Technical colleges need a modular production training station: a table-top conveyor unit on which two or three learners program real 24 V and compressed-air equipment. A round workpiece with a built-in microcontroller arrives from the left. The station finds its angular position, loads one of seven programs into it and sends it on to the right, where the next station takes it. Teachers move, remove and add units with ordinary hand tools. Learners use a screen, sitting or standing. When the emergency stop cuts the drive current, nothing may go on pushing the workpiece, and it must be free to lift out.

The workpiece is 40 mm across, 22.5 mm high (25 mm after resetting) and weighs 0.1 kg. Six contacts at 2.54 mm pitch lie in its underside, in a row centred 13.5 mm from the axis and square to that radius. A mark in its top face, 10 mm from the axis, can be told from the rest by its material.

The maker is a small metalworking shop with two fitters. It has 6,000 euros for moulds and dies for the whole product.

| Target or limit | Value |
|---|---|
| Stations a year | 100 |
| Place in the row | 360 wide, 710 deep, 550 mm high |
| Conveying surface above the table | 149 mm |
| Mass | 16 kg at most |
| Conveying speed | 80 mm/s at least |
| Cycle, without data transfer | 15 s at most |
| Supply | 24 V: 4 A drives, 1 A sensors; air 6 bar |
| Controller connection | 24-pin socket |
| Force on a caught finger | 80 N at most |
| Screen tilt, without tools | 80° at least |
| Push on the screen's centre | 100 N |
| Sideways pull on the conveyor's guide, at its middle | 100 N |
| Parts and labour | 3,000 euros |

---

### What the workpiece asks for

The process forces are small. A workpiece held still on a moving belt drags with 0.1 kg × 9.81 × 0.5 = 0.5 N. Six spring probes of 1.5 N push with 9 N. The structure is sized by people: 100 N on the screen, 100 N on the guide, and fingers that get caught. So the air cylinders stay small and the column and brackets carry the design loads.

The contacts decide the layout. They face down, so the probes must come from below, and the space under the workpiece must be free.

### Where to program, and how to get there

| Choice | Taken | Weighed against | Why that loses |
|---|---|---|---|
| Place | On a deck, 80 mm behind the belt's middle | On the belt | The 29 mm belt covers 14.5 mm each side of the middle, so it can hide the row at 13.5 mm; the line would also wait |
| Drawing off | Rodless cylinder, 171 mm long | Rod cylinder | Two strokes and two 15 mm heads already make 190 mm, and the rod needs a guide |
| Turning | Wheel on the workpiece's side | Turntable | It fills the space that the probes need |
| Belt drive | Drum under the beam | Motor at an end roller | At 65 rpm a 22 mm roller moves the belt at only 78 mm/s, and the 44 mm gearbox would stand at least 5 mm beyond the base |
| Base | Slotted profile | 10 mm plate with threads | It weighs 6.6 kg, saves little and fixes every unit to a grid |

The base is 350 × 700 × 32 mm, in two halves from one profile. Its slots lie at a 50 mm pitch above and below, so any unit can be clamped anywhere along them. The belt's surface is then 117 mm above the base.

### A belt with free ends

Each end has two 22 mm rollers, one above the other. The return strand dips under the beam round a 28 mm drum between two snub rollers, which give it a wrap of about 161°. At 50 N tension and an assumed friction of 0.3, the drum can pass on about 40 N before the belt slips. The workpiece needs 0.5 N.

The worm gear motor gives 1 N m at 65 rpm. At the belt's mid-thickness that is π × 29 × 65 / 60 = 99 mm/s. The drum sits on the motor shaft, and a 695 bearing carries its front end. The left snub roller is clamped in slots: raised, it tightens the belt; set askew, it tracks it.

Rails 42 mm apart guide the 40 mm workpiece. The rear rail has a 65 mm opening for the draw-off. At the right end a prism stops the workpiece for the next station. From belt to belt it would tip: in 360 mm places the end rollers' axes lie 360 − 322 = 38 mm apart, and it reaches only 20 mm ahead of its middle. The buyer must say whether a gripper takes it; if not, the prism must go and a bridge between the belts has to be designed.

### Draw off, then turn

The workpiece runs past the opening to the middle sensor. The fork comes out, and the belt reverses the workpiece into it. A 10 mm bore at 6 bar pulls with 78.5 mm² × 0.6 N/mm² = 47 N. In a jam, this bends the fork's 9.5 × 6 mm spine with 47 × 25 = 1,180 N mm: 13 MPa, and 30 MPa at the first screw hole.

The deck lies 0.4 mm above the belt and has a lead-in, so the workpiece climbs going in and steps down coming back.

At the working place the workpiece touches a rubber tyre and two rollers on ball bearings. The tyre's motor stands on a sprung arm. The spring pulls with about 5.8 N on a 19 mm lever, so the tyre presses with 5.8 × 19 / 27 = 4.1 N. With rubber friction of 0.8 it drives with 3.3 N, which is 66 N mm on the workpiece. Friction on the deck takes about 4 N mm. The motor needs 3.3 N × 11.5 mm = 0.04 N m and gives 0.1. One turn takes about 4 s. A capacitive sensor 1 mm above the workpiece looks for the mark; that it tells the materials apart has to be tested.

### Probes from below

A guided 12 × 10 mm cylinder lifts an acetal block with six probes. Retracted, the tips lie 7.5 mm under the deck's surface. Raised, they tip the workpiece up at the back until a locked screw above stops it, and are pressed in by just under 2 mm. For a 25 mm workpiece, that screw and the sensor beside it are raised by 2.5 mm.

The cylinder's bracket is bent from 5 mm aluminium. Bends scatter, so its foot and the cylinder's seat are milled afterwards in one set-up, together with the dowel holes.

### One column for everything behind the belt

A 30 × 30 mm column carries deck, wheel, valves and screen, so the module comes off with two screws, once its cable and air tubes are unplugged. A 100 N push at screen height gives at most 100 × 387 mm = 39 N m at the base. The foot tips over its rear edge, 40 mm behind the screws, so they take 0.97 kN together. The nearer one takes about 0.65 kN. It is a wing knob; 1.5 N m by hand gives about 1.5 kN. With the edge only 20 mm behind, it would take 1.3 kN, too close for a knob tightened by hand.

The screen hangs in a yoke. Two knobs in curved slots clamp it over 95° of tilt.

### Power, air and the stop

Sensors and drives have separate 24 V rails. Running, the belt motor takes 1.5 A, the wheel motor 0.1 A and two valve coils 0.08 A. The belt motor's controller is set to give 3 A at most. The sensor rail takes 0.3 A.

The slide's 5/3 valve vents both sides without current, so the fork goes slack. The plug's valve returns by spring and lowers the probes. Throttles meter the slide's air in and out, because a stroke that starts from vented chambers would otherwise jump.

Fibre-optic heads fit beside the rails, with their amplifiers behind the beam and on the valve bracket. Two 15-core cables run from the interface through clips to the conveyor and the screen. The screen's board is to send the chosen one of seven programs to the probes; its software isn't in the model yet. The module's loom is tied three times behind the column and once to the panel, with a free loop between for tilting.

### What each piece is made of

A hundred stations a year justify few tools. Only the edge caps get a mould: 400 a year, all alike, and they need just a straight-opening tool. The other specially made plastic pieces are printed, milled or cut.

| Pieces | Material | Process |
|---|---|---|
| Base halves, key, beam, rails, column, angles | Aluminium 6063-T6 | Sawn from extrusion; milled, drilled or tapped where needed |
| Cheeks, end and drive blocks, drive and motor plates, roller block | Aluminium 6061-T6 | Milled; matching seats and dowel holes in one set-up |
| Rollers, drum, axle, aligning wheel, sensor posts | Aluminium 6061-T6 | Turned; the posts' flats milled |
| Column foot | Aluminium 6061-T6 | Laser-cut, then milled |
| Deck, guides, fork, head and plug brackets, panel housing, fascia | Aluminium 5052-H32 | Laser-cut, bent where needed; working faces milled |
| Legs, side plates, hangers, workpiece stop, rail, controller and valve brackets, wheel arm, yoke, air unit's base and bracket | Stainless steel 304 | Laser-cut, bent or milled where needed |
| Contact block; friction pads | Acetal | Milled; laser-cut |
| Backing roller | Brass C360 | Turned |
| Edge caps | ABS | Injection moulded |
| Carriers, interface base, holders, frame, cable ring, clip bases, small caps | PA12 | Powder printed |
| Wheel spring | Spring steel | Coiled |
| Three circuit boards | FR4 | Etched and assembled |

Motors, cylinders, valves, sensors, controller, display, connectors, belt and bearings are bought.

### Building it and keeping it running

The base is keyed and capped first. The conveyor is built apart: motor and drum, then the end units, then the belt laid on slack, the front drive plate and the tension roller; rails, sensors and controller follow. The column module is also built apart. Both are clamped on and aligned with a workpiece, then air unit, interface and cables follow.

The motor's screws are reached through holes in the front plate. With the belt slack and the column module moved aside, motor and drum come out backward together. A worn probe is pulled out from above.

### Check against the brief

| Target | Verdict |
|---|---|
| Place | Met: 352 × 700 mm; 485 mm high at 45°, 490 mm at the steepest tilt |
| Surface height | Met: 149 mm |
| Mass | To be tested: estimated at 12 kg, nearer 13.6 kg when the pieces are added up |
| Speed | Met: 99 mm/s |
| Cycle | To be tested: about 11 s by sum of moves |
| Supply | Met: running, 1.7 A and 0.3 A. A held belt slips, but a jammed drum could draw the controller's full 4 A and leave nothing for the valves; set to 3 A, it leaves 4 − 3 = 1 A for them and the wheel motor, which take 0.18 A. The cylinders are sized for 6 bar |
| Controller connection | Met: 24-pin socket |
| Caught finger | To be tested: slide 47 N, plug 68 N, belt about 40 N if the friction is as assumed |
| Tilt | Met: 95°, from 70° through flat to 25° beyond; reading the screen both sitting and standing is still to be tried |
| Push on screen | To be tested: foot knob at 0.65 of about 1.5 kN |
| Pull on guide | Met: at the rear one bracket takes the whole pull. At 2 mm thick it would see 100 × 18.5 / 5 = 370 MPa at its screw hole and bend for good, as the steel's proof stress is about 210 MPa. All five brackets are 3 mm thick: 370 × (2/3)² = 164 MPa at the rear, and 93 MPa at the front, where two share the pull; the rail sees 59 MPa, and each leg's slotted foot 50 × 114.5 / 38.25 = 150 MPa |
| Workpiece free after a stop | Missed at the working place: fork and probes let go, but the tyre still presses with 4 N and the screw above blocks lifting. The slack fork must first be pushed out to the belt by hand. Tyre, screw and sensor must sit on a head that air holds over the workpiece only while the drive current is on, and that a spring swings clear; its cylinder, valve, cost and force on a finger have to be worked out, and so has room for the wheel's motor, which now stands in a close slot of the valve bracket |
| Tooling and cost | Not costed; one mould, flat laser work and bought drives serve them, but the base's and the key's own profiles need extrusion dies, and so do the 8.5 × 16 mm rails if nobody stocks that section. Tools, parts and labour must be priced before release |

Some weak spots stay open. The aligning wheel has no brake or encoder: stopping 10 ms late turns the workpiece 0.9°, or 0.2 mm at the contacts. The buyer must say how wide these are, and whether they lie 51° from the mark, as the probes do from the sensor; if they are too narrow, the wheel needs a brake, and if the angle differs, the sensor needs another place. A hard push on the screen's edge can slip the tilt knobs; how much they hold must be measured before release. The caps leave the slots open for nuts, so the sawn ends there stay within reach; the fitters break their edges before the caps go on.

The model that follows still has the fixed head. I won't release it until the head is changed.

design.py (build123d, millimetres) builds the pieces and their assembly, and ends with product, the parts list, where each made piece names the folder of its shop programs. Its other words: bodies: what moves as one, the first standing still; joins: how the copies of a body hold; joints: a tree, each at 0 in the pose drawn; holds_by: the pair that keeps a setting, or hand, or load; stops: copies that meet at the end of a range; couples: gears, screws, belts and cables; springs: their two ends; cables: drawn only; order: each copy with the way it comes from, and how far; show: about six seconds of the product at work; yearly: how many are made in a year; spec: the ratings, loads, sizes and flows of such a product; drives: what moves each axis; tools: tool points with their payload. Part 1 of 4:

FILE: design.py
"""A slotted plate, a belt conveyor, and a module that draws a workpiece off the belt, aligns it and programs it."""

import math
from functools import cache

from build123d import *


# Heights named _H count from the top of the plate. Conveyor sizes count from the conveyor's middle.
PX, MX, PY, MY, PZ, MZ = (1, 0, 0), (-1, 0, 0), (0, 1, 0), (0, -1, 0), (0, 0, 1), (0, 0, -1)
CUT = Mode.SUBTRACT
PITCH = {2: 0.4, 3: 0.5, 4: 0.7, 5: 0.8, 6: 1, 8: 1.25}  # ISO 261 coarse threads
FREE = {2: 2.4, 3: 3.4, 4: 4.5, 5: 5.5, 8: 9}  # ISO 273 clearance holes
SUNK = 2.24  # ISO 10642 head over thread diameter
LEAD_IN, SEAT_TIGHT, JOURNAL_TIGHT, END_FLOAT = 0.3, 0.008, 0.004, 0.1  # a bearing's ring that turns is tight (seat M6, journal k5); the one that stands slides (seat H7, axle g6) and floats
PIN_SLIP = 0.02  # a dowel is pressed into one piece; the other's hole is reamed larger by this
PILOT = 2.3  # pilot hole of a 2.9 tapping screw

# Plate
PLATE_W, PLATE_L, PLATE_T, PLATE_R = 350, 700, 32, 1.5
HALF_L, SLOT_PITCH, SLOTS = PLATE_L / 2, 50, 7
PLATE_SLOT = dict(mouth=8.4, lip=3, wide=20, upright=4.5, deep=10.5)  # slot 8 for M5 hammer nuts
KEY_SLOT = PLATE_SLOT | dict(upright=10, deep=11)  # the slot at the seam has flat sides, for the key to be screwed down on
PLATE_WALL, PLATE_PORT = 2.8, 4  # cell walls and peg ports
SCORE_OFF = 13.5  # scored lines beside each slot
CAP_T, CAP_PEG = 3, 8
SPRUE_Y, SPRUE_D, SPRUE_DRAFT = 4 * SLOT_PITCH, 3, 1  # an edge cap is gated on its inner face, and the sprue's stub stands free in a cell of the plate
CRUSH = 0.2  # the caps' pegs hold by ribs that are squashed by this much
PEG_DRAFT = 0.5  # the moulded pegs taper, their ribs stay straight
PROFILE_L = PLATE_W - 2 * CAP_T
KEY_PLAY, KEY_SCREWS, KEY_SCREW_OFF = 0.2, [PROFILE_L / 2 + x for x in (-130, 0, 130)], 7  # the key between the halves, and its screws from below
RING_AT, RING_OUT, RING_IN, RING_HOLE, RING_FLANGE, RING_DEEP = (43, 180), 63, 45, 50, 2.5, 24
CLIP_W, CLIP_BASE, STRAP_W, STRAP_R, STRAP_H = 33, 4.5, 20, 14, 28.5

# Conveyor
BELT_AT = (172, 380)
BELT_H, BELT_W, BELT_T, BELT_STRETCH = 117, 29, 1, 0.003  # stretched by the tension roller, it pulls with 50 N
BEAM, BEAM_L = 40, 254
BEAM_H = BELT_H - BELT_T - BEAM / 2
SLOT8 = dict(mouth=8.2, lip=2.2, wide=16.5, upright=4.8, deep=9)  # slot 8 of the 30 and 40 profile series
SLOT5 = dict(mouth=5.2, lip=1.8, wide=8.6, upright=4.6, deep=6.3)  # slot 5 of the 20 profile series
ROLLER_D, ROLLER_X, ROLLER_GAP, CROWN = 22, 161, 23, 0.2  # the crown keeps the belt in the middle
CHEEK_H = BELT_H - BELT_T - ROLLER_D / 2 - ROLLER_GAP / 2
INNER, CHEEK_T, CHEEK_LIP = 15, 5, 10  # half the room between the cheeks
B695, B688, B623 = (5, 13, 4), (8, 16, 5), (3, 10, 4)  # ISO 15 ball bearings: bore, outside, width
BLOCK_L, BLOCK_SCREWS, BLOCK_THREAD = 22, (144, 133), 12  # end blocks
BLOCK_PIN, CHEEK_PINS = 5, [(138.5, -9), (138.5, 9)]  # dowels through each block line up the bearing seats on its two sides
DRUM_D, DRUM_X, DRUM_H, DRUM_SCREW, DRUM_HUB, DRUM_BORE = 28, 37, 40, 7, (14, 17.5), 22  # drum
SNUB_OFF, SNUB_H = 27, 42.5
TENSION_H, TENSION_SLOT = 46, (33, 63)  # the left snub roller is clamped in slots: raised, it tightens the belt; set askew, it tracks it
DRIVE_T, DRIVE_SCREW_H, DRIVE_PIN_H, DRIVE_BLOCK_T, DRIVE_GRIP, DRIVE_COUNTERBORE = 6, 67.5, 71, 17, 9, 9.5
DRIVE_BLOCK, DRIVE_HANG, DRIVE_SCREWS, DRIVE_PINS = (-13.5, 43), (12.5, 36.5), (-9, SNUB_OFF), (-1, 21)  # along the belt from the drum's axis
MOTOR_SHAFT, MOTOR_FLAT, MOTOR_PILOT, MOTOR_CIRCLE, MOTOR_ANGLES = 8, 3.5, 29, 20.5, (90, 215, 325)  # the drum passes through the pilot's hole
MOTOR_ACCESS = 9.5  # the motor's screws come out through holes in the front plate
MOTOR_OFF, MOTOR_DROP, MOTOR_D, MOTOR_END = 25, 18, 40, 103
SHEET, SIDE_TOP, SIDE_LOW = 3, 105, 72
LEG_X, LEG_W, LEG_FOOT, LEG_SCREW_X = 120, 31, 44, 117
RAIL_W, RAIL_T, RAIL_H, RAIL_GAP, RAIL_END, RAIL_CAP, RAIL_PEG = 8.5, 16, 114.5, 42, 171, 3, 6.5
RAIL_Y = RAIL_GAP / 2 + RAIL_W
RAIL_SHORT, RAIL_LONG = 74, 197
BRACKET_X, BRACKET_W, BRACKET_T, WASHER_T = 158, 12, 3, 0.8
BRIDGE_T, BRIDGE_W, PRISM_T, PRISM_SCREW = 2, 15, 4, 12
HOLDER_W, HOLDER_T, HOLDER_SCREW, POST_D, POST_TAB, EYE_H = 16, 12, 12, 12, 4, 133
POST_Y, POST_H = RAIL_Y + HOLDER_W / 2, RAIL_H - HOLDER_T / 2
START_X, MIDDLE_X, END_X = -142.5, -16, 125
HANGER_X, HANGER_TOP, HANGER_LOW, HANGER_H = -78.5, 7.5, 12.5, 50  # half the spacing of its upper and lower screws
AMP_L, AMP_W, AMP_T, AMP_SCREW, AMP_GRIP = 38, 15, 33, 15, 12
STRIP_W, STRIP_X, STRIP_H, STRIP_T, STRIP_OUT, STRIP_SCREW = 35, 103, 40, 2, 54, (73, 57)
CONTROLLER_W, CONTROLLER_Y = 22.5, -59
REBATE_W, REBATE_L, REBATE_Y = 3, CONTROLLER_W + 1, CONTROLLER_Y + INNER + DRIVE_T  # under the controller the strip's edges are those of a top-hat rail to EN 60715, 35 x 1
BOARD_T, HD_POSTS, DA_POSTS = 1.6, 25, 33.3
TERMINAL_BOARD, TERMINAL_SEAT, TERMINAL_SCREWS = (47, 70), 17.9, [(-19.5, 11.5), (19.5, 11.5)]
TERMINAL_PORT, TERMINAL_ROWS, ROW_POLES, ROW_PITCH, ROW_T = (0, 25), (-2, -15, -28), 12, 3, 7.5

# Interface
INTERFACE_AT, INTERFACE_SLOT = (281, 214), 225
BASE_L, BASE_W, BASE_T, HAT_L, HAT_SCREW = 79, 48, 16, 76, 24
HAT_W, HAT_T, HAT_FLANGE, HAT_SLOT = 35, 7.5, 1, 5.2  # top-hat rail EN 60715
HOOK, HOOK_PRELOAD, HOOK_TRAVEL, LEAF, FEET_GAP, FEET_W = 0.7, 0.2, 1.3, 0.9, 30, 16
INTERFACE_BOARD, INTERFACE_SEAT, INTERFACE_SCREWS = (64, 67), 18.9, [(-9, -29.5), (-9, 29.5)]
MODULE_PORTS, PLC_PORT, ANALOGUE_PORT = [(-21, -17), (-21, 17)], (3, 0), (22, 0)
PLC_POSTS, PLC_THREAD, SMALL_WASHER = 46.8, 4.5, (3.2, 7, 0.5)  # the socket's two posts are screwed to the board from below, so that no pull goes through the solder

# Programming module
COLUMN_AT, COLUMN, COLUMN_L, COLUMN_CORE, COLUMN_THREAD, COLUMN_PORT = (172, 478), 30, 287, 6.8, 20, 11.6
COLUMN_X = COLUMN_AT[0] - COLUMN / 2
FOOT_T, FOOT_KNOB, FOOT_SCREW = 12, (-13, 47), (-89, 47)
ANGLE, ANGLE_T, ANGLE_SIDE, ANGLE_TOP = 30, 5, (13, 24), [(-23, -5), (-11, 8)]
TONGUE_W, TONGUE_T = SLOT8["mouth"] - 0.1, 1  # the angles and the head bracket are kept upright by a tongue in the column's slot
TIE_HEIGHTS, TIE_ROOM, TIE_W, MOUNT_T, MOUNT_SCREW = (130, 205, 272), (22, 14), 3.6, 5, -9  # cable ties behind the column
WORK_AT, WORK_D, WORK_T = (110, 460), 40, 22.5  # workpiece
STROKE = WORK_AT[1] - BELT_AT[1]
DECK_T, GUIDE_T, GUIDE_W, GUIDE_FROM, GUIDE_L, GUIDE_END, GUIDE_SCREWS = 8, 5, 9, 401, 77, 7, (27, 57)
DECK_FRONT, DECK_LEAD = GUIDE_FROM - WORK_AT[1] - 0.5, 1
DECK_TOP = BELT_H + 0.4  # the workpiece climbs the lead-in on its way in, and steps down onto the belt on its way back
DECK_H = DECK_TOP - DECK_T
PICKUP_AT, POST_WALL = (146.5, 419), 4.5
SLIDE_AT, SLIDE_CAP, SLIDE_W, SLIDE_T, BUFFER_L, CARRIAGE_L = (79, 415), 15, 24, 38, 8, 45
SLIDE_L = 2 * (SLIDE_CAP + BUFFER_L) + CARRIAGE_L + STROKE
SLIDE_FEET = [(x, y) for x in (-18, -7) for y in (SLIDE_CAP / 2, SLIDE_L - SLIDE_CAP / 2)]
SLIDE_GROOVE, SLIDE_BUFFER, SLIDE_MAGNET = -17, (-4.5, 31), 60
STOP_GAP, STOP_STUD = 1.5, 21  # the rear stop is screwed in or out until the workpiece stands over the probes, and locked
FORK_H, FORK_T, FORK_W, FORK_SCREWS = DECK_TOP + 6.5, 6, 7, (65, 96)
POCKET_PLAY, PUSHER, PUSHER_BAY, PUSHER_T, PUSHER_STEP = 0.5, (-5, 8), 34, 4.5, -14  # the pusher under the wheel
SEATED = (WORK_AT[0], WORK_AT[1] - POCKET_PLAY)  # the workpiece's axis when it lies on the two rollers
# Round that axis: the sprung tyre presses the workpiece with 5 N on the finger's roller and with 1.3 N on the backing roller. Both run on ball bearings, so that turning it takes a tenth of the tyre's pressure.
WHEEL_ANGLE, BACKING_ANGLE, FINGER_ANGLE = 85, 130, 270
FINGER_W, FINGER_RELIEF, ROLLER_SPACER = 8, 1, (3.1, 5, 1)  # the finger's roller is a bare bearing that stands proud of its face; a screw clamps each bearing's inner ring on a spacer
BACKING_D, BACKING_L, BACKING_LIP, BACKING_GAP, IDLER_PLAY = 16, 6.5, 8, 0.5, 0.02
ROLLER_BLOCK_W, ROLLER_BLOCK_T, ROLLER_BLOCK_SCREWS = 14, 6, [(-3.5, 21), (3.5, 21)]  # roller block's screws
ROLLER_BLOCK_Y, ROLLER_BLOCK_WEB, NOSE_LOW, NOSE_TOP = (-4, 26), (8, 14), 1, 6.5  # its nose rises into the deck's window, clear of the raised contact block
PLUG_AT, PLUG_STROKE, PLUG_H, PLUG_BODY, PLUG_L, PLUG_FEET = (110, 473), 10, DECK_H - 71, 26, 45, 8  # plug cylinder
PLUG_YOKE, PLUG_SCREW, PLUG_TOWER, PROBE_PITCH, PROBE_RING, PROBE_HOLE, PROBE_OUT = 53, 12.5, 14, 2.54, 1.8, 1.7, 4.5  # contacts
PLUG_HANG, PLUG_PINS = [(-44, -8), (-44, 8)], [(-44, -15), (-44, 15)]
PLUG_SHEET, PLUG_BEND, PLUG_WEB, PLUG_SKIM, PLUG_SEAT = 5, 6.5, -27, 1, 36  # the bracket's foot and the cylinder's seat are milled parallel after bending, which holds the probes' tips within 0.1
PLUG_FLANGE = PLUG_SHEET - PLUG_SKIM
PLUG_PIN, PLUG_PILOT, CENTRING = 3, 9, (3.2, 5, 2.4)  # dowels, a pilot and two centring sleeves locate the probes from the deck
WHEEL_H, TYRE, TYRE_SQUEEZE, WHEEL_SHAFT, WHEEL_FLAT, WHEEL_SCREW_H = 132, (18, 2.5), 0.3, 3, 1, 143.5
ARM_PIVOT, ARM_TAIL, ARM_SWING, SHOULDER = (27, 0), (27, 19), 3, 5.5  # the motor stands on a sprung arm that gives 1.4 each way at the tyre and presses it on with 4 N
SHOULDER_L, ARM_HUB_T, ARM_SPOT = 2.57, 2.45, 12  # DIN 923 M4 x 2.5; under the screw's head the arm is milled to thickness, so that the sheet's scatter can't take its 0.12 of end play
ANCHOR_AT, ANCHOR_D, ANCHOR_L, ANCHOR_NECK, ARM_STOP = (0, 19), 3, 14, 10.5, 5  # the arm's anchor swings in a hole of the head bracket, which is its stop
SPRING_D, SPRING_WIRE, SPRING_COILS, SPRING_FREE, SPRING_L = 5, 0.6, 18, 17, 23
HEAD_H, HEAD_T, HEAD_FLANGE, HEAD_SCREWS, FEELER_AT, GEAR_SCREW = 152, 4, 32, (167, 177.5), (102, 466), 5.5
# A locked screw, set 0.5 over the workpiece, takes the probes' force. It stands ahead of the sensor and stops a higher workpiece before that is touched; for one 25 high, both are screwed up by 2.5
KEEPER_AT, KEEPER_GAP, KEEPER_L = (112, 464.5), 0.5, 16
SHELF_H, SHELF_SCREWS, UPRIGHT_X = 187, (203, 215), 83
VALVE_W, VALVE_D, VALVE_Y, VALVE_H, VALVE_PORT, VALVE_SCREWS = 10, 24, 529, 225, 13, (-17, 7)
PICKUP_AMP_Y = 500

# Panel
YOKE_AT, YOKE_H, YOKE_L, YOKE_W, YOKE_T, PIVOT_UP = (132.5, 486), 302.5, 183, 42, 99, 84.5
PANEL_W, PANEL_H, PANEL_D, PANEL_T, FRAME_D, TILT = 165, 126, 60, 1.5, 18, 45
TILT_RANGE, CLAMP_R, CLAMP_ANGLES, SLEEVE = (-70, 25), 15, {-1: 215, 1: 248}, (8, 10)
PAD_T = (YOKE_L - PANEL_W) / 2 - SHEET
RIM, SCREEN = 3.5, (97, 55)
CORNERS = [(x, y) for x in (-72, 72) for y in (-53, 53)]  # housing screws
DISPLAY_SCREWS = [(x, y) for x in (-58, 58) for y in (-32, 32)]
PANEL_BOARD, PANEL_BOARD_Y, STANDOFF_L = (132, 100), 10, 8  # panel board
PANEL_BOARD_SCREWS = [(x, y) for x in (-60, 60) for y in (-44, 26)]
DISPLAY_HEADER, PANEL_PORT, PROBE_PORT, USB_PORT, PANEL_TIE = (-44, -4), (55, -10), (-34, -35), (-45, 15), (0, 32)  # the panel's back
STRIPS_X, STRIP_L, STRIP_D = (-3, 44), 39, 13

# Air unit
AIR_AT, AIR_T, AIR_W, AIR_KNOB, AIR_PIVOT, AIR_BACK, AIR_TOP = (60, 677), 2.5, 70, (25, -2), (12, 20), 23, 119
AIR_PORT, G18 = 22, (9.73, 0.907)  # ISO 228 G1/8
REGULATOR_H, REGULATOR_LOW, REGULATOR_TOP, SHUTOFF_L = 102, 91, 113, 42


# ---------------------------------------------------------------- drawing aids
def seat(point, z=PZ, x=None):
    """A place at point, with its z and x axes."""
    return Plane(origin=point, x_dir=x or (PY if abs(z[0]) > 0.9 else PX), z_dir=z).location


def on_plate(x, y, h=0):
    return Pos(x, y, PLATE_T + h)


def polar(r, angle, about=(0, 0)):
    return about[0] + r * math.cos(math.radians(angle)), about[1] + r * math.sin(math.radians(angle))


def outline(*corners):
    """A face through corners (x, y) or (x, y, radius)."""
    edges, ends = [], []
    for k, c in enumerate(corners):
        p, a, b = (Vector(*q[:2]) for q in (c, corners[k - 1], corners[(k + 1) % len(corners)]))
        a, b, r = (a - p).normalized(), (b - p).normalized(), c[2] if len(c) > 2 else 0
        half = math.radians(a.get_angle(b)) / 2
        ends.append((p + a * (r / math.tan(half)), p + b * (r / math.tan(half))))
        if r:
            edges.append(Edge.make_three_point_arc(ends[k][0], p + (a + b).normalized() * (r / math.sin(half) - r), ends[k][1]))
    edges += [Edge.make_line(a[1], b[0]) for a, b in zip(ends, ends[1:] + ends[:1]) if (a[1] - b[0]).length > 1e-6]
    face = Face(Wire.combine(edges)[0])
    return face if face.normal_at().Z > 0 else -face


def oblong(x0, x1, y0, y1, r=0):
    return outline((x0, y0, r), (x1, y0, r), (x1, y1, r), (x0, y1, r))


def slotted(a, b, wide):
    """A slot with round ends about two points."""
    turn, r = math.degrees(math.atan2(b[1] - a[1], b[0] - a[0])), wide / 2
    return outline(*[(*polar(r * math.sqrt(2), turn + corner, end), r) for end, corner in ((b, -45), (b, 45), (a, 135), (a, 225))])


def mirrored(*half):
    """A face that is symmetric about the y axis, from its right half."""
    return outline(*half, *[(-c[0], *c[1:]) for c in reversed(half)])


def folded(path, t, r=None):
    """The section of a sheet that lies left of a right-angled path, bent at inside radius r."""
    r, ways = r or t, [(Vector(*b) - Vector(*a)).normalized() for a, b in zip(path, path[1:])]
    near, far = [], []
    for p, a, b in zip(path, [None, *ways], [*ways, None]):
        left = sum((Vector(-w.Y, w.X) for w in (a, b) if w is not None), Vector())
        turn = 0 if a is None or b is None else a.cross(b).Z
        near.append((*p, r + t * (turn > 0) if turn else 0))
        far.append((p[0] + t * left.X, p[1] + t * left.Y, r + t * (turn < 0) if turn else 0))
    return outline(*near, *reversed(far))


def prism(face, axis, start, end, mode=Mode.ADD):
    """Extrudes a sketch along x (drawn in y, z), y (drawn in x, z) or z (drawn in x, y)."""
    plane, way = {"x": (Plane.YZ.offset(start), PX), "y": (Plane.XZ.offset(-start), PY), "z": (Plane.XY.offset(start), PZ)}[axis]
    extrude(plane * face, amount=end - start, dir=way, mode=mode)


def block(x0, x1, y0, y1, z0, z1, mode=Mode.ADD):
    with Locations((x0, y0, z0)):
        Box(x1 - x0, y1 - y0, z1 - z0, align=Align.MIN, mode=mode)


def boss(d, start, way, length, mode=Mode.ADD):
    with Locations(seat(start, way)):
        Cylinder(d / 2, length, align=(Align.CENTER, Align.CENTER, Align.MIN), mode=mode)


def hole(d, start, way, depth):
    boss(d, start, way, depth, CUT)


def countersunk(d, start, way, depth):
    hole(FREE[d], start, way, depth)
    with Locations(seat(start, way)):
        Cone(SUNK * d / 2, d / 2, (SUNK - 1) * d / 2, align=(Align.CENTER, Align.CENTER, Align.MIN), mode=CUT)


def bearing_seat(size, lip, at, top):
    """A pocket from the face z = top, with a lead-in, over a lip that holds the outer ring."""
    hole(size[1], (*at, top), MZ, size[2])
    hole(lip, (*at, 0), PZ, top)
    with Locations(seat((*at, top), MZ)):
        Cone(size[1] / 2 + LEAD_IN, size[1] / 2 - LEAD_IN, 2 * LEAD_IN, align=(Align.CENTER, Align.CENTER, Align.MIN), mode=CUT)


def crush_rib(foot, out, way, length):
    """A sharp rib on a peg that points along way; its end slopes."""
    with BuildSketch(Plane(foot, Vector(way).cross(Vector(out)), way)) as root:
        Polygon((-0.35, 0.2), (0, -CRUSH), (0.35, 0.2), align=None)
    rib = extrude(root.sketch, length, dir=way, mode=Mode.PRIVATE)
    add(rib.split(Plane(Vector(foot) + Vector(way) * length, z_dir=-3 * Vector(out) - Vector(way))))


def ribbed_peg(bore, start, way, draft=0):
    r = (bore + 0.06) / 2
    if draft:
        with Locations(seat(start, way)):
            Cone(r, r - CAP_PEG * math.tan(math.radians(draft)), CAP_PEG, align=(Align.CENTER, Align.CENTER, Align.MIN))
    else:
        boss(2 * r, start, way, CAP_PEG)
    for turn in range(45, 360, 90):
        out = Plane(seat(start, way) * Rot(0, 0, turn)).x_dir
        crush_rib(Vector(start) + out * (bore / 2), out, way, CAP_PEG - 1)


def turned(*profile, mode=Mode.ADD):
    """Revolves corners (r, z) about z."""
    revolve(Plane.XZ * outline(*profile), Axis.Z, mode=mode)


def hexagon(across):
    return outline(*[polar(across / math.sqrt(3), a) for a in range(0, 360, 60)])


def t_slot(mouth, lip, wide, upright, deep):
    """A T-slot that opens at y = 0 and reaches down."""
    return mirrored((mouth / 2, 1), (mouth / 2, -lip), (wide / 2, -lip), (wide / 2, -upright), (wide / 2 - deep + upright, -deep))


def flutes(r, count, width, z0, z1):
    with Locations((0, 0, (z0 + z1) / 2)), PolarLocations(r, count):
        Box(width, width, z1 - z0, rotation=(0, 0, 45), mode=CUT)


# ---------------------------------------------------------------- standard parts
@cache
def make_cap_screw(d, length):
    head, key = {2: (3.8, 1.5), 3: (5.5, 2.5), 4: (7, 3), 5: (8.5, 4), 8: (13, 6)}[d]
    with BuildPart() as p:
        turned((0, -length), (0.38 * d, -length), (d / 2, 0.12 * d - length), (d / 2, 0), (head / 2, 0), (head / 2, 0.9 * d), (head / 2 - 0.1 * d, d), (0, d))
        prism(hexagon(key), "z", 0.45 * d, d, CUT)
    return p.part


@cache
def make_sunk_screw(d, length):
    with BuildPart() as p:
        turned((0, -length), (0.4 * d, -length), (d / 2, 0.1 * d - length), (d / 2, (1 - SUNK) * d / 2), (SUNK * d / 2, 0), (0, 0))
        prism(hexagon(d / 2 + 0.5), "z", -0.44 * d, 0, CUT)
    return p.part


@cache
def make_button_screw(d, length):
    with BuildPart() as p:
        turned((0, -length), (0.38 * d, -length), (d / 2, 0.12 * d - length), (d / 2, 0), (0.95 * d, 0), (0.95 * d, 0.1 * d), (0.75 * d, 0.42 * d, 0.5 * d), (0.4 * d, 0.55 * d), (0, 0.55 * d))
        prism(hexagon(d / 2 + 0.5), "z", 0.22 * d, d, CUT)
    return p.part


@cache
def make_tapping_screw(length):
    with BuildPart() as p:
        turned((0, -length), (0.3, -length), (1.45, 2.3 - length), (1.45, 0), (2.75, 0), (2.75, 1.4), (1.8, 2.4), (0, 2.4))
        block(-1.5, 1.5, -0.35, 0.35, 1.1, 2.4, CUT)
        block(-0.35, 0.35, -1.5, 1.5, 1.1, 2.4, CUT)
    return p.part


@cache
def make_set_screw(d, length):
    with BuildPart() as p:
        turned((0, -length), (0.38 * d, -length), (d / 2, 0.12 * d - length), (d / 2, 0), (0, 0))
        prism(hexagon(d / 2), "z", -0.39 * length, 0, CUT)
    return p.part


@cache
def make_tube(bore, outside, length):
    """Washers, sleeves and standoffs."""
    with BuildPart() as p:
        turned((bore / 2, 0), (outside / 2, 0), (outside / 2, length), (bore / 2, length))
    return p.part


@cache
def make_insert():
    with BuildPart() as p:
        turned((1.5, -5), (2, -5), (2, 0), (1.5, 0))
    return p.part


@cache
def make_nut(d, across, high):
    with BuildPart() as p:
        prism(hexagon(across), "z", 0, high)
        turned((d / 2, 0), (across / 2, 0), (0.6 * across, 0.1 * d), (0.6 * across, high - 0.1 * d), (across / 2, high), (d / 2, high), mode=Mode.INTERSECT)
    return p.part


@cache
def make_clinch_nut(d, shank, body):
    with BuildPart() as p:
        turned((d / 2, -0.9), (shank / 2, -0.9), (shank / 2, 0), (body / 2, 0), (body / 2, 2), (d / 2, 2))
    return p.part


@cache
def make_dowel(d, length):
    with BuildPart() as p:
        turned((0, 0), (0.4 * d, 0), (d / 2, 0.1 * d), (d / 2, length - 0.1 * d), (0.4 * d, length), (0, length))
    return p.part


def make_shoulder_screw():
    """DIN 923 M4; origin under the shoulder."""
    top = SHOULDER_L
    with BuildPart() as p:
        turned((0, -5), (1.6, -5), (2, -4.6), (2, 0), (SHOULDER / 2 - 0.02, 0), (SHOULDER / 2 - 0.02, top), (4.25, top), (4.25, top + 2.4, 0.5), (0, top + 2.4))
        block(-5, 5, -0.5, 0.5, top + 1.2, top + 2.4, CUT)
    return p.part


@cache
def make_spring_anchor():
    """DIN 1469 grooved pin; the spring's hook lies in its neck."""
    r, neck = ANCHOR_D / 2, ANCHOR_NECK
    with BuildPart() as p:
        turned((0, 0), (r - 0.3, 0), (r, 0.5), (r, neck - 0.5), (r / 2, neck - 0.5), (r / 2, neck + 0.5), (r, neck + 0.5), (r, ANCHOR_L, 0.6), (0, ANCHOR_L))
    return p.part


@cache
def make_bearing_ring(size, outer, gap=0.2):
    bore, outside, width = size
    race = bore + 0.325 * (outside - bore)
    r0, r1 = (race / 2 + gap, outside / 2) if outer else (bore / 2, race / 2)
    with BuildPart() as p:
        turned((r0, 0), (r1, 0), (r1, width), (r0, width))
        for z, way in ((0, PZ), (width, MZ)) if outer else ():  # the shields lie back
            hole(outside - 0.3 * (outside - bore), (0, 0, z), way, 0.3)
    return p.part


@cache
def make_hammer_nut(d):
    with BuildPart() as p:
        prism(mirrored((8, 0), (8, -2.4), (6.2, -4.2)), "x", -3.9, 3.9)
        prism(outline((-3.9, -8, 3.5), (3.9, -8), (3.9, 8, 3.5), (-3.9, 8)), "z", -4.2, 0, Mode.INTERSECT)
        prism(outline((-3.9, -3.9, 3.5), (3.9, -3.9), (3.9, 3.9, 3.5), (-3.9, 3.9)), "z", 0, 1.6)
        hole(d, (0, 0, 1.6), MZ, 6)
    return p.part


@cache
def make_column_nut(d):
    """Two sprung balls keep it where it is put in an upright slot; its neck is low, under the bracket's tongue."""
    with BuildPart() as p:
        prism(mirrored((3.9, 0.8), (3.9, 0), (8, 0), (8, -2.4), (6.2, -4.2)), "x", -4.5, 4.5)
        with Locations((0, -6.7, -2.7), (0, 6.7, -2.7)):
            Sphere(1)
        hole(d, (0, 0, 0.8), MZ, 5)
    return p.part


@cache
def make_tie_mount():
    """The cables run along y; origin under the tie."""
    with BuildPart() as p:
        prism(oblong(-7, 7, MOUNT_SCREW - 6.5, 5, 2), "z", 0, MOUNT_T)
        block(-7, 7, -TIE_W / 2 - 0.3, TIE_W / 2 + 0.3, MOUNT_T - 2.8, MOUNT_T - 1.5, CUT)
        countersunk(4, (0, MOUNT_SCREW, MOUNT_T), MZ, MOUNT_T)
    return p.part


@cache
def make_cable_tie():
    half, low, top = TIE_ROOM[0] / 2, MOUNT_T - 1.5, MOUNT_T + TIE_ROOM[1]
    with BuildPart() as p:
        prism(oblong(-half - 1, half + 1, low - 1, top + 1, 5) - oblong(-half, half, low, top, 4), "y", -TIE_W / 2, TIE_W / 2)
        block(half + 0.5, half + 4.5, -3, 3, low + 5, low + 10)
    return p.part


@cache
def make_rail_nut():
    with BuildPart() as p:
        prism(mirrored((2.4, 0.8), (2.4, 0), (4, 0), (4, -2.4), (2.7, -3.7)), "x", -4, 7.5)
        with Locations((5.9, 0, -3.5)):
            Sphere(1)
        hole(4, (0, 0, 0.8), MZ, 5)
    return p.part


@cache
def make_thumb_screw(length):
    with BuildPart() as p:
        turned((0, -length), (1.6, -length), (2, 0.4 - length), (2, 0), (5, 0), (5, 5), (7.6, 5), (8, 5.4), (8, 10.6), (7.6, 11), (0, 11))
        flutes(8, 24, 0.8, 5, 11)
    return p.part


@cache
def make_wing_knob(length):
    with BuildPart() as p:
        turned((0, 0), (8.5, 0), (9, 4), (6, 11), (0, 13))
        prism(outline((-9, 1), (9, 1), (14, 11, 4), (11, 18, 4), (-11, 18, 4), (-14, 11, 4)), "x", -3, 3)
        fillet(p.faces().filter_by(Plane.YZ).edges().filter_by(lambda e: e.bounding_box().min.Z > 12), 1)
        boss(5, (0, 0, 0), MZ, length)
    return p.part


@cache
def make_tilt_knob():
    with BuildPart() as p:
        turned((0, -16), (2, -16), (2.5, -15.5), (2.5, 0), (6, 0), (6, 2.5), (10, 2.5), (10, 9, 1.5), (6.5, 9), (5.5, 7.5), (2.5, 7.5), (2.5, 8.5), (0, 8.5))
        flutes(10, 24, 0.9, 2.5, 9)
    return p.part


# ---------------------------------------------------------------- plate
SLOT_Y = [SLOT_PITCH * (k + 0.5) for k in range(SLOTS)]


def plate_section():
    """Drawn in y and z about the middle of the thickness: slots above, below and in both edges, and a cell between each two."""
    top, w = PLATE_T / 2, PLATE_WALL
    side, knee, floor = PLATE_SLOT["wide"] / 2 + w, top - PLATE_SLOT["upright"] - 0.4 * w, top - PLATE_SLOT["deep"] - w
    waist = side - (knee - floor)
    right = [(SLOT_PITCH / 2 - side, top - w, 1), (SLOT_PITCH / 2 - side, knee, 1), (SLOT_PITCH / 2 - waist, floor, 1)]
    with BuildSketch() as s:
        add(oblong(0, HALF_L, -top, top, PLATE_R))
        with Locations([Pos(y, z) * Rot(0, 0, 90 - 90 * z / top) for y in SLOT_Y for z in (top, -top)]):
            add(t_slot(**PLATE_SLOT), mode=CUT)
            with Locations((-SCORE_OFF, 0), (SCORE_OFF, 0)):
                Rectangle(0.6, 0.6, rotation=45, mode=CUT)
        for place, slot in ((Rot(0, 0, 90), PLATE_SLOT), (Pos(HALF_L, 0) * Rot(0, 0, -90), KEY_SLOT)):
            back = -slot["deep"] - w
            with Locations(place):
                add(t_slot(**slot), mode=CUT)
                add(mirrored((3.2, back, 1), (5.8, -16.7, 1), (2.4, -20.1, 1)), mode=CUT)
        with Locations([(y + SLOT_PITCH / 2, 0) for y in SLOT_Y[:-1]]):
            add(mirrored(*right, *[(x, -z, r) for x, z, r in reversed(right)]), mode=CUT)
        with Locations([(y, 0) for y in SLOT_Y]):
            Circle(PLATE_PORT / 2, mode=CUT)
    return s.sketch


@cache
def plate_half():
    with BuildPart() as p:
        prism(plate_section(), "x", 0, PROFILE_L)
    return p.part


@cache
def make_rear_plate():
    half = plate_half()
    with BuildPart() as p:
        add(half)
        for x in KEY_SCREWS:
            countersunk(4, (x, HALF_L - KEY_SCREW_OFF, -PLATE_T / 2), PZ, PLATE_T / 2)
    return p.part


def make_front_plate():
    half = make_rear_plate()
    with BuildPart() as p:
        add(half)
        hole(RING_HOLE, (RING_AT[0] - CAP_T, RING_AT[1], PLATE_T / 2), MZ, PLATE_T)
    return p.part


KEY_TOP = PLATE_SLOT["mouth"] / 2 - KEY_PLAY


def make_plate_key(blank=False):
    """A double T in the two halves' edge slots, hooked behind their lips. Its screws clamp it flat on the slots' lower sides."""
    lip, end, low, high = KEY_SLOT["lip"] + KEY_PLAY / 2, KEY_SLOT["deep"] - KEY_PLAY, -KEY_SLOT["wide"] / 2, 9.4
    with BuildPart() as p:
        prism(mirrored((lip, -KEY_TOP), (lip, low, 0.5), (end - 1, low), (end, low + 1), (end, KEY_TOP, 0.5), (lip + 1.4, KEY_TOP), (lip + 1.4, high, 0.5), (lip, high, 0.5), (lip, KEY_TOP)), "x", 0, PROFILE_L)
        for x in [] if blank else KEY_SCREWS:
            for y in (-KEY_SCREW_OFF, KEY_SCREW_OFF):
                hole(4, (x, y, KEY_TOP), MZ, PLATE_T / 2)
    return p.part


@cache
def make_edge_cap(sprue_l=CAP_PEG):
    """Lies in y and z like the plate's section; its pegs point to -x, and its sprue is cut off level with them."""
    top, notch = PLATE_T / 2, mirrored((11.5, 1), (11.5, -4.5), (4.5, -11.5))
    with BuildPart() as p:
        with BuildSketch(Plane.YZ):
            add(oblong(0, HALF_L - 0.1, -top, top, PLATE_R))
            with Locations([Pos(y, z) * Rot(0, 0, 90 - 90 * z / top) for y in SLOT_Y for z in (top, -top)] + [Rot(0, 0, 90)]):
                add(notch, mode=CUT)
        extrude(amount=CAP_T)
        for y in SLOT_Y[::2]:
            ribbed_peg(PLATE_PORT, (0, y, 0), MX, PEG_DRAFT)
        chamfer(p.edges().group_by(Axis.X)[0], 0.6)
        with BuildSketch(Plane.YZ), Locations((SPRUE_Y, 0)):
            Circle(SPRUE_D / 2)
        extrude(amount=-sprue_l, taper=SPRUE_DRAFT)
    return p.part


def make_cable_ring():
    r = RING_HOLE / 2 - 0.15
    with BuildPart() as p:
        turned((RING_IN / 2, -RING_DEEP), (r - 0.8, -RING_DEEP), (r, 2 - RING_DEEP), (r, 0), (RING_OUT / 2, 0), (RING_OUT / 2, RING_FLANGE, 1.5), (RING_IN / 2, RING_FLANGE, 2))
        prism(oblong(-2.8, 2.8, -17, -1.2) - oblong(-2, 2, -17, -2), "y", -r, r, CUT)  # frees a tongue at each side
        for side in (-1, 1):  # barbs under the plate's top wall
            prism(outline((side * (r - 1), -PLATE_WALL - 0.3), (side * (r + 0.55), -PLATE_WALL - 0.3), (side * (r - 1), -PLATE_WALL - 6)), "x", -2, 2)
    return p.part


@cache
def make_clip_base():
    """A saddle along x, with a notch at each side that the strap sits in."""
    half = CLIP_W / 2
    with BuildPart() as p:
        prism(mirrored((11, 0, 5), (half + 1, 9, 2.4), (12.5, 11.5, 2.4), (9, CLIP_BASE, 4)), "x", -half, half)
        prism(oblong(-half, half, -half - 1, half + 1, 3), "z", 0, 12, Mode.INTERSECT)
        for y in (-half - 2, STRAP_R - 1.5):
            block(-STRAP_W / 2 - 0.3, STRAP_W / 2 + 0.3, y, y + half + 2 - STRAP_R + 1.5, 0, 12, CUT)
        countersunk(5, (0, 0, CLIP_BASE), MZ, CLIP_BASE)
    return p.part


@cache
def make_clip_strap():
    out, inside = STRAP_R, STRAP_R - 1.5
    with BuildPart() as p:
        prism(outline((-out - 2, 3.5, 1.5), (-inside, 3.5), (-inside, STRAP_H - 1.5, inside), (inside, STRAP_H - 1.5, inside), (inside, 3.5), (out + 2, 3.5, 1.5), (out + 2, 9, 2), (out, 13, 2), (out, STRAP_H, out), (-out, STRAP_H, out), (-out, 13, 2), (-out - 2, 9, 2)), "x", -STRAP_W / 2, STRAP_W / 2)
    return p.part


# ---------------------------------------------------------------- conveyor
def square_section(size, core, voids):
    with BuildSketch() as s:
        RectangleRounded(size, size, 2)
        with PolarLocations(size / 2, 4):
            add(t_slot(**SLOT8), rotation=-90, mode=CUT)
        Circle(core / 2, mode=CUT)
        with GridLocations(2 * voids[0], 2 * voids[0], 2, 2):
            RectangleRounded(voids[1], voids[1], 1, mode=CUT) if voids[1] > 5 else Circle(voids[1] / 2, mode=CUT)
    return s.sketch


def make_beam():
    with BuildPart() as p:
        prism(square_section(BEAM, 17, (14.2, 7.6)), "x", -BEAM_L / 2, BEAM_L / 2)
    return p.part


@cache
def make_cheek():
    """Origin between its two bearings; the pockets face +z."""
    nose, half = ROLLER_D / 2, (ROLLER_D + ROLLER_GAP) / 2
    with BuildPart() as p:
        prism(outline((-nose, -half, nose), (ROLLER_X - BEAM_L / 2, -half, 1), (ROLLER_X - BEAM_L / 2, half, 1), (-nose, half, nose)), "z", 0, CHEEK_T)
        for y in (-ROLLER_GAP / 2, ROLLER_GAP / 2):
            bearing_seat(B695, CHEEK_LIP, (0, y), CHEEK_T)
        for x in BLOCK_SCREWS:
            hole(FREE[4], (ROLLER_X - x, 0, 0), PZ, CHEEK_T)
        for x, y in CHEEK_PINS:
            hole(BLOCK_PIN + PIN_SLIP, (ROLLER_X - x, y, 0), PZ, CHEEK_T)
        hole(4, (ROLLER_X - BRACKET_X, 0, 0), PZ, CHEEK_T)
    return p.part


def tapped_across(at):
    """M4 from both sides of a piece that lies between two plates."""
    hole(3.3, (*at, -INNER), PZ, 2 * INNER)
    hole(4, (*at, -INNER), PZ, BLOCK_THREAD)
    hole(4, (*at, INNER), MZ, BLOCK_THREAD)


END_BLOCK_SCREWS, END_BLOCK_PINS = [(BEAM_L / 2 - x, CHEEK_H - BEAM_H) for x in BLOCK_SCREWS], [(BEAM_L / 2 - x, CHEEK_H - BEAM_H + y) for x, y in CHEEK_PINS]


@cache
def make_end_block():
    """Origin in the middle of the face that meets the beam; z runs across the belt."""
    with BuildPart() as p:
        prism(oblong(-BLOCK_L, 0, -BEAM / 2, BEAM / 2, 1.5), "z", -INNER, INNER)
        for at in END_BLOCK_SCREWS:
            tapped_across(at)
        for at in END_BLOCK_PINS:
            hole(BLOCK_PIN, (*at, -INNER), PZ, 2 * INNER)
    return p.part


BEARING_Y = INNER - END_FLOAT


def crowned(d):
    """Half the rim of a roller of diameter d."""
    return [(d / 2, BELT_W / 4), (d / 2 - CROWN, BELT_W / 2 - 0.4), (d / 2 - CROWN - 0.4, BELT_W / 2)]


def journal(d):
    """Half the profile of a roller of diameter d, from its rim to the end of its journal."""
    bore, end, shoulder = (B695[0] + JOURNAL_TIGHT) / 2, BEARING_Y + B695[2], B695[0] / 2 + 1
    return [*crowned(d), (shoulder, BELT_W / 2), (shoulder, BEARING_Y), (bore, BEARING_Y), (bore, end - 0.4), (bore - 0.4, end), (0, end)]


def drum_hub():
    r, end = DRUM_HUB[0] / 2, DRUM_HUB[1]
    return [*crowned(DRUM_D), (r, BELT_W / 2), (r, end - 0.4), (r - 0.4, end), (0, end)]


def other_end(half):
    return [(r, -z) for r, z in reversed(half)]


@cache
def make_roller():
    with BuildPart() as p:
        turned(*other_end(journal(ROLLER_D)), *journal(ROLLER_D))
    return p.part


def make_drum():
    """Sits on the motor's shaft; a floating bearing carries its front end."""
    with BuildPart() as p:
        turned(*other_end(journal(DRUM_D)), *drum_hub())
        hole(MOTOR_SHAFT, (0, 0, DRUM_HUB[1]), MZ, DRUM_BORE + 0.6)
        hole(4, (0, 0, DRUM_SCREW), PX, DRUM_D / 2)
    return p.part


TENSION_BORE, TENSION_SEAT = 13, BELT_W / 2 - B688[2]


def tension_seat():
    r, end = (B688[1] - SEAT_TIGHT) / 2, BELT_W / 2
    return [(r + LEAD_IN, end), (r, end - LEAD_IN), (r, TENSION_SEAT), (TENSION_BORE / 2, TENSION_SEAT)]


def make_tension_roller():
    """Both bearings sit in the roller, so that it runs freely on an axle that is set askew."""
    half = crowned(ROLLER_D) + tension_seat()
    with BuildPart() as p:
        turned(*other_end(half), *half)
    return p.part


def axle_half():
    r, collar = B688[0] / 2 - 0.005, TENSION_SEAT - END_FLOAT
    return [(r + 1, collar), (r, collar), (r, INNER - LEAD_IN), (r - LEAD_IN, INNER), (0, INNER)]


def make_tension_axle():
    with BuildPart() as p:
        turned(*other_end(axle_half()), *axle_half())
        tapped_across((0, 0))
    return p.part


MOTOR_SCREWS = [polar(MOTOR_CIRCLE, a) for a in MOTOR_ANGLES]


def drive_holes(hand):
    """A drive plate's screws, dowels, roller seat and the ends of its slot, from the drum's axis; hand: the way that the plate's x runs along the belt."""
    return ([(hand * x, DRIVE_SCREW_H - DRUM_H) for x in DRIVE_SCREWS], [(hand * x, DRIVE_PIN_H - DRUM_H) for x in DRIVE_PINS],
            (hand * SNUB_OFF, SNUB_H - DRUM_H), [(-hand * SNUB_OFF, h - DRUM_H) for h in TENSION_SLOT])


def drive_plate(hand):
    """Origin on the drum's axis; the pockets face +z."""
    top, (screws, pins, snub, slot) = BEAM_H - BEAM / 2 - DRUM_H - 0.5, drive_holes(hand)
    prism(mirrored((40, -20, 3), (40, 13, 6), (43, 16, 2), (43, top, 2)), "z", 0, DRIVE_T)
    bearing_seat(B695, CHEEK_LIP, snub, DRIVE_T)
    prism(slotted(*slot, FREE[4]), "z", 0, DRIVE_T, CUT)
    for at in screws:
        hole(FREE[4], (*at, 0), PZ, DRIVE_T)
    for at in pins:
        hole(BLOCK_PIN + PIN_SLIP, (*at, 0), PZ, DRIVE_T)


def make_drive_plate():
    with BuildPart() as p:
        drive_plate(-1)
        bearing_seat(B695, CHEEK_LIP, (0, 0), DRIVE_T)
        hole(4, (DRUM_X - STRIP_SCREW[0], STRIP_SCREW[1] - DRUM_H, 0), PZ, DRIVE_T)
        for x, y in MOTOR_SCREWS:
            hole(MOTOR_ACCESS, (-x, y, 0), PZ, DRIVE_T)
    return p.part


def make_motor_plate():
    with BuildPart() as p:
        drive_plate(1)
        hole(MOTOR_PILOT, (0, 0, 0), PZ, DRIVE_T)
        for at in MOTOR_SCREWS:
            countersunk(4, (*at, DRIVE_T), MZ, DRIVE_T)
    return p.part


DRIVE_BLOCK_SCREWS, DRIVE_BLOCK_PINS = ([(x, h - BEAM_H + BEAM / 2) for x in xs] for xs, h in ((DRIVE_SCREWS, DRIVE_SCREW_H), (DRIVE_PINS, DRIVE_PIN_H)))


def make_drive_block():
    """Hangs under the beam, inside the belt's loop; z runs across the belt. The motor's top screw passes through its arch."""
    (left, right), low, arch = DRIVE_BLOCK, -DRIVE_BLOCK_T, 6
    crown = DRUM_H + MOTOR_CIRCLE + arch - BEAM_H + BEAM / 2
    with BuildPart() as p:
        prism(outline((left, 0, 1.5), (left, low, 1.5), (-arch, low, 1), (-arch, crown, arch), (arch, crown, arch), (arch, low, 1), (right, low, 1.5), (right, 0, 1.5)), "z", -INNER, INNER)
        for at in DRIVE_BLOCK_SCREWS:
            tapped_across(at)
        for at in DRIVE_BLOCK_PINS:
            hole(BLOCK_PIN, (*at, -INNER), PZ, 2 * INNER)
        for x in DRIVE_HANG:
            hole(FREE[5], (x, 0, 0), MY, DRIVE_BLOCK_T)
            hole(DRIVE_COUNTERBORE, (x, low, 0), PY, DRIVE_BLOCK_T - DRIVE_GRIP)
    return p.part


def make_belt_motor():
    """Origin on the flange at the output axis, which points to -y."""
    worm = (MOTOR_OFF, -MOTOR_DROP)
    with BuildPart() as p:
        boss(44, (0, 0, 0), PY, 35)
        fillet(p.edges().group_by(Axis.Y)[-1], 3)
        boss(MOTOR_PILOT - 0.04, (0, 0, 0), MY, 3)
        chamfer(p.edges().group_by(Axis.Y)[0], 0.5)
        boss(18, (-24, *worm), PX, 44)
        boss(MOTOR_D, (18, *worm), PX, MOTOR_END - 18)
        fillet(p.edges().group_by(Axis.X)[-1], 1.5)
        boss(11, (MOTOR_END, *worm), PX, 6)
        for side in (-1, 1):
            y, z = worm[0] + 6 * side, worm[1] + 13 * side
            block(MOTOR_END, MOTOR_END + 6, y - 1.5, y + 1.5, z - 3, z + 3)
            block(MOTOR_END + 6, MOTOR_END + 12, y - 0.4, y + 0.4, z - 1.4, z + 1.4)
        hole(MOTOR_SHAFT + 0.06, (0, -3, 0), PY, 23)
        for x, z in MOTOR_SCREWS:
            boss(9, (x, 0, z), PY, 12)
            hole(4, (x, 0, z), PY, 9)
    return p.part


def make_belt_motor_shaft():
    with BuildPart() as p:
        boss(MOTOR_SHAFT, (0, 20, 0), MY, 45)
        block(MOTOR_FLAT, 5, -25, -6, -5, 5, CUT)
    return p.part


ROLLERS = [(-ROLLER_X, CHEEK_H + ROLLER_GAP / 2), (-ROLLER_X, CHEEK_H - ROLLER_GAP / 2), (ROLLER_X, CHEEK_H + ROLLER_GAP / 2), (ROLLER_X, CHEEK_H - ROLLER_GAP / 2), (DRUM_X + SNUB_OFF, SNUB_H)]
TENSION_AT = (DRUM_X - SNUB_OFF, TENSION_H)


def belt_loop(out):
    """The belt's outline at that distance from its inner face. It wraps the snub rollers the other way, with its outer face."""
    r, snub = ROLLER_D / 2 + out, out - ROLLER_D / 2 - BELT_T
    wheels = [(ROLLERS[0], r), (ROLLERS[1], r), (TENSION_AT, snub), ((DRUM_X, DRUM_H), DRUM_D / 2 + out), (ROLLERS[4], snub), (ROLLERS[3], r), (ROLLERS[2], r)]
    runs = []
    for (a, ra), (b, rb) in zip(wheels, wheels[1:] + wheels[:1]):
        heading = math.degrees(math.atan2(b[1] - a[1], b[0] - a[0]) - math.asin((rb - ra) / math.dist(a, b)))
        runs.append((polar(ra, heading - 90, a), polar(rb, heading - 90, b), polar(1, heading)))
    edges = [Edge.make_line(a, b) for a, b, _ in runs] + [Edge.make_tangent_arc(one[1], one[2], two[0]) for one, two in zip(runs, runs[1:] + runs[:1])]
    return Wire.combine(edges)[0]


def make_belt():
    with BuildPart() as p:
        prism(Face(belt_loop(BELT_T), [belt_loop(0)]), "y", -BELT_W / 2, BELT_W / 2)
    return p.part


def side_plate(side):
    """Origin on the plate under the leg's middle, on the face that lies against the beam; side: the way that its outer face looks along y."""
    nose, notch, inner = LEG_X - ROLLER_X - ROLLER_D / 2, LEG_X - BRACKET_X, LEG_W / 2
    prism(outline((nose, SIDE_LOW, 12), (inner, SIDE_LOW), (inner, SIDE_TOP, 2), (notch + 7, SIDE_TOP, 1), (notch + 7, 85.5, 3), (notch - 7, 85.5, 3), (notch - 7, SIDE_TOP, 1), (nose, SIDE_TOP, 2)), "y", *sorted((0, side * SHEET)))
    for x in BLOCK_SCREWS:
        countersunk(4, (LEG_X - x, side * SHEET, CHEEK_H), (0, -side, 0), SHEET)
    hole(FREE[5], (LEG_X - LEG_SCREW_X, 0, BEAM_H), (0, side, 0), SHEET)


@cache
def make_side_plate():
    with BuildPart() as p:
        side_plate(1)
    return p.part

@cache
def make_leg():
    with BuildPart() as p:
        prism(folded([(-SHEET, SIDE_LOW), (-SHEET, 0), (LEG_FOOT - SHEET, 0)], SHEET), "x", -LEG_W / 2, LEG_W / 2)
        fillet(p.edges().filter_by(Axis.Z).group_by(Axis.Y)[-1], 2)
        side_plate(-1)
        with BuildSketch(), Locations((0, BEAM / 2)):
            SlotOverall(24, FREE[5], rotation=90)
        extrude(amount=SHEET, mode=CUT)
        for h in (60, 78):
            hole(FREE[5], (LEG_X - LEG_SCREW_X, 0, h), MY, SHEET)
    return p.part


@cache
def make_rail(length):
    """Runs along x; its slot opens at y = 0."""
    with BuildPart() as p:
        with BuildSketch(Plane.YZ):
            add(oblong(-RAIL_W, 0, -RAIL_T / 2, RAIL_T / 2, 1.5))
            add(t_slot(**SLOT5), rotation=-90, mode=CUT)
        extrude(amount=length)
    return p.part


@cache
def make_rail_cap():
    with BuildPart() as p:
        prism(oblong(-RAIL_W, 0, -RAIL_T / 2, RAIL_T / 2, 1.5), "x", 0, RAIL_CAP)
        chamfer(p.edges().group_by(Axis.X)[-1], 0.6)
        half = SLOT5["wide"] / 2 + 0.03
        lip, upright, floor = -SLOT5["lip"], -SLOT5["upright"], -SLOT5["deep"]
        prism(outline((lip, -half), (lip, half), (upright, half), (floor, 2.6), (floor, -2.6), (upright, -half)), "x", -RAIL_PEG, 0)
        chamfer(p.edges().group_by(Axis.X)[0], 0.5)
        for side in (-1, 1):
            crush_rib((0, (lip + upright) / 2, side * half), (0, 0, side), MX, RAIL_PEG - 1)
    return p.part


@cache
def make_rail_bracket():
    """Origin at its lower screw, on the face that lies on the cheek; y points outward."""
    out, up = RAIL_Y - BEAM / 2, RAIL_H - CHEEK_H
    with BuildPart() as p:
        prism(folded([(out, up + 6), (out, up - RAIL_T / 2 - 0.5), (0, up - RAIL_T / 2 - 0.5), (0, -7)], BRACKET_T, 2), "x", -BRACKET_W / 2, BRACKET_W / 2)  # bent tightly enough to clear the rail's edge
        fillet(p.edges().filter_by(Axis.Y).group_by(Axis.Z)[0] + p.edges().filter_by(Axis.Y).group_by(Axis.Z)[-1], 3)
        hole(FREE[4], (0, out, up), PY, BRACKET_T)
        with BuildSketch(Plane.XZ):
            SlotCenterPoint((0, (BEAM_H - CHEEK_H) / 2), (0, 0), FREE[4])
        extrude(amount=-BRACKET_T, mode=CUT)
    return p.part


def make_stop_bridge():
    """Origin on the belt's middle, level with the rails' tops."""
    tab = RAIL_Y + BRACKET_T + BRIDGE_T
    with BuildPart() as p:
        prism(folded([(tab, -14), (tab, BRIDGE_T), (-27, BRIDGE_T)], BRIDGE_T), "x", -BRIDGE_W / 2, BRIDGE_W / 2)
        fillet(p.edges().filter_by(Axis.Z).group_by(Axis.Y)[0] + p.edges().filter_by(Axis.Y).group_by(Axis.Z)[0], 2)
        hole(FREE[4], (0, tab, -RAIL_T / 2), MY, BRIDGE_T)
        for y in (-PRISM_SCREW, PRISM_SCREW):
            hole(FREE[4], (0, y, 0), PZ, BRIDGE_T)
    return p.part


def make_stop_prism():
    with BuildPart() as p:
        prism(outline((7.5, -19, 2), (7.5, 19, 2), (-21, 19, 1.5), (-21, 15, 1), (-6, 0, 4), (-21, -15, 1), (-21, -19, 1.5)), "z", -PRISM_T, 0)
        for y in (-PRISM_SCREW, PRISM_SCREW):
            hole(4, (0, y, 0), MZ, PRISM_T)
    return p.part


HOLDER_GRIP, HOLDER_SLIT = 11, 1.5


@cache
def make_sensor_holder():
    """Origin on the post's axis; one screw closes the slit and holds it to the rail."""
    with BuildPart() as p:
        prism(oblong(-9, 19, -HOLDER_W / 2, HOLDER_W / 2, 0.8), "z", -HOLDER_T / 2, HOLDER_T / 2)
        hole(POST_D, (0, 0, -HOLDER_T / 2), PZ, HOLDER_T)
        block(0, 19, -HOLDER_SLIT / 2, HOLDER_SLIT / 2, -HOLDER_T / 2, HOLDER_T / 2, CUT)
        hole(FREE[4], (HOLDER_SCREW, -HOLDER_W / 2, 0), PY, HOLDER_W)
        hole(7.6, (HOLDER_SCREW, HOLDER_W / 2, 0), MY, HOLDER_W - HOLDER_GRIP)
    return p.part


POST_ROUND, POST_L = 16.5, 31


@cache
def make_sensor_post(thread):
    with BuildPart() as p:
        turned((0, 0), (POST_D / 2 - 0.5, 0), (POST_D / 2, 0.5), (POST_D / 2, POST_L - 0.5), (POST_D / 2 - 0.5, POST_L), (0, POST_L))
        for y in (-POST_D, POST_TAB / 2):
            block(-POST_D, POST_D, y, y + POST_D - POST_TAB / 2, POST_ROUND, POST_L, CUT)
        hole(thread + 0.2, (0, -POST_TAB / 2, EYE_H - POST_H), PY, POST_TAB)
    return p.part


@cache
def make_fibre_head(d):
    """Looks along +z."""
    with BuildPart() as p:
        turned((0, -9), (d / 2, -9), (d / 2, 9), (0.35 * d, 9), (0.35 * d, 12), (0.2 * d, 12), (0.2 * d, 11.5), (0, 11.5))
    return p.part


@cache
def make_hanger():
    """Hangs on the beam's side slot; origin between its lower holes."""
    with BuildPart() as p:
        prism(oblong(-23, 23, -20, SIDE_TOP - HANGER_H - 1, 3), "z", 0, SHEET)
        for side in (-1, 1):
            hole(FREE[4], (side * HANGER_TOP, BEAM_H - HANGER_H, 0), PZ, SHEET)
            hole(3, (side * HANGER_LOW, 0, 0), PZ, SHEET)
    return p.part


AMP_PLUG_L, AMP_PLUG, AMP_FIBRES = 9, (AMP_L / 2, -4, AMP_W / 2), [(-AMP_L / 2, y, AMP_W / 2) for y in (4, 11)]


@cache
def make_amplifier():
    """Lies on its side, z = 0; the plug is at +x, the fibres enter at -x."""
    with BuildPart() as p:
        prism(outline((-AMP_L / 2, -AMP_SCREW, 1), (AMP_L / 2, -AMP_SCREW, 1), (AMP_L / 2, AMP_T - AMP_SCREW, 15), (-AMP_L / 2, AMP_T - AMP_SCREW, 5)), "z", 0, AMP_W)
        for x in (-HANGER_LOW, HANGER_LOW):
            hole(FREE[3], (x, 0, 0), PZ, AMP_W)
            hole(6, (x, 0, AMP_W), MZ, AMP_W - AMP_GRIP)
        top = AMP_T - AMP_SCREW
        block(-13, -12.6, top - 0.4, top, 0, AMP_W, CUT)  # seam of the fibres' clamp lid
        hole(4, (-1, top, AMP_W / 2), MY, 0.6)  # the trimmer, and two lamps
        block(-2.5, 0.5, top - 1.4, top, AMP_W / 2 - 0.3, AMP_W / 2 + 0.3, CUT)
        for z in (AMP_W / 2 - 3, AMP_W / 2 + 3):
            hole(2, (-8, top, z), MY, 0.4)
        boss(8, AMP_PLUG, PX, 6)
        for at in AMP_FIBRES:
            hole(2.3, at, PX, 2)
    return p.part


@cache
def make_amplifier_plug():
    with BuildPart() as p:
        turned((4, 0), (5, 0), (5, AMP_PLUG_L, 2.5), (0, AMP_PLUG_L), (0, 5), (4, 5))
    return p.part


def rebate(x):
    return oblong(x - REBATE_W, x + REBATE_W, REBATE_Y - REBATE_L / 2, REBATE_Y + REBATE_L / 2, 2.2)


def make_controller_bracket(blank=False):
    """Origin on the drive plate's face, over the middle of the strip that the controller clips on. The ends of the two rebates are its end stops."""
    half, left = STRIP_W / 2, DRUM_X + SNUB_OFF - STRIP_X - 7
    with BuildPart() as p:
        prism(folded([(-STRIP_OUT, 38), (-STRIP_OUT, -STRIP_T), (0, -STRIP_T), (0, 10)], STRIP_T), "x", -half, half)
        fillet(p.edges().filter_by(Axis.Y).group_by(Axis.Z)[-1], 2)
        prism(outline((left, 10, 3), (half, 10), (half, 28, 3), (-4, 28), (-11, 35, 2), (left, 35, 3)), "y", -STRIP_T, 0)
        for x, h in ((DRUM_X + SNUB_OFF, DRIVE_SCREW_H), STRIP_SCREW):
            hole(FREE[4], (x - STRIP_X, 0, h - STRIP_H), MY, STRIP_T)
        for x in (-10, 10):
            hole(FREE[4], (x, -STRIP_OUT, 30), PY, STRIP_T)
        for x in () if blank else (-half, half):
            prism(rebate(x), "z", -STRIP_T, -HAT_FLANGE, CUT)
    return p.part


CONTROLLER_ENDS, CONTROLLER_TIERS = (-38, 47), (24, 45)
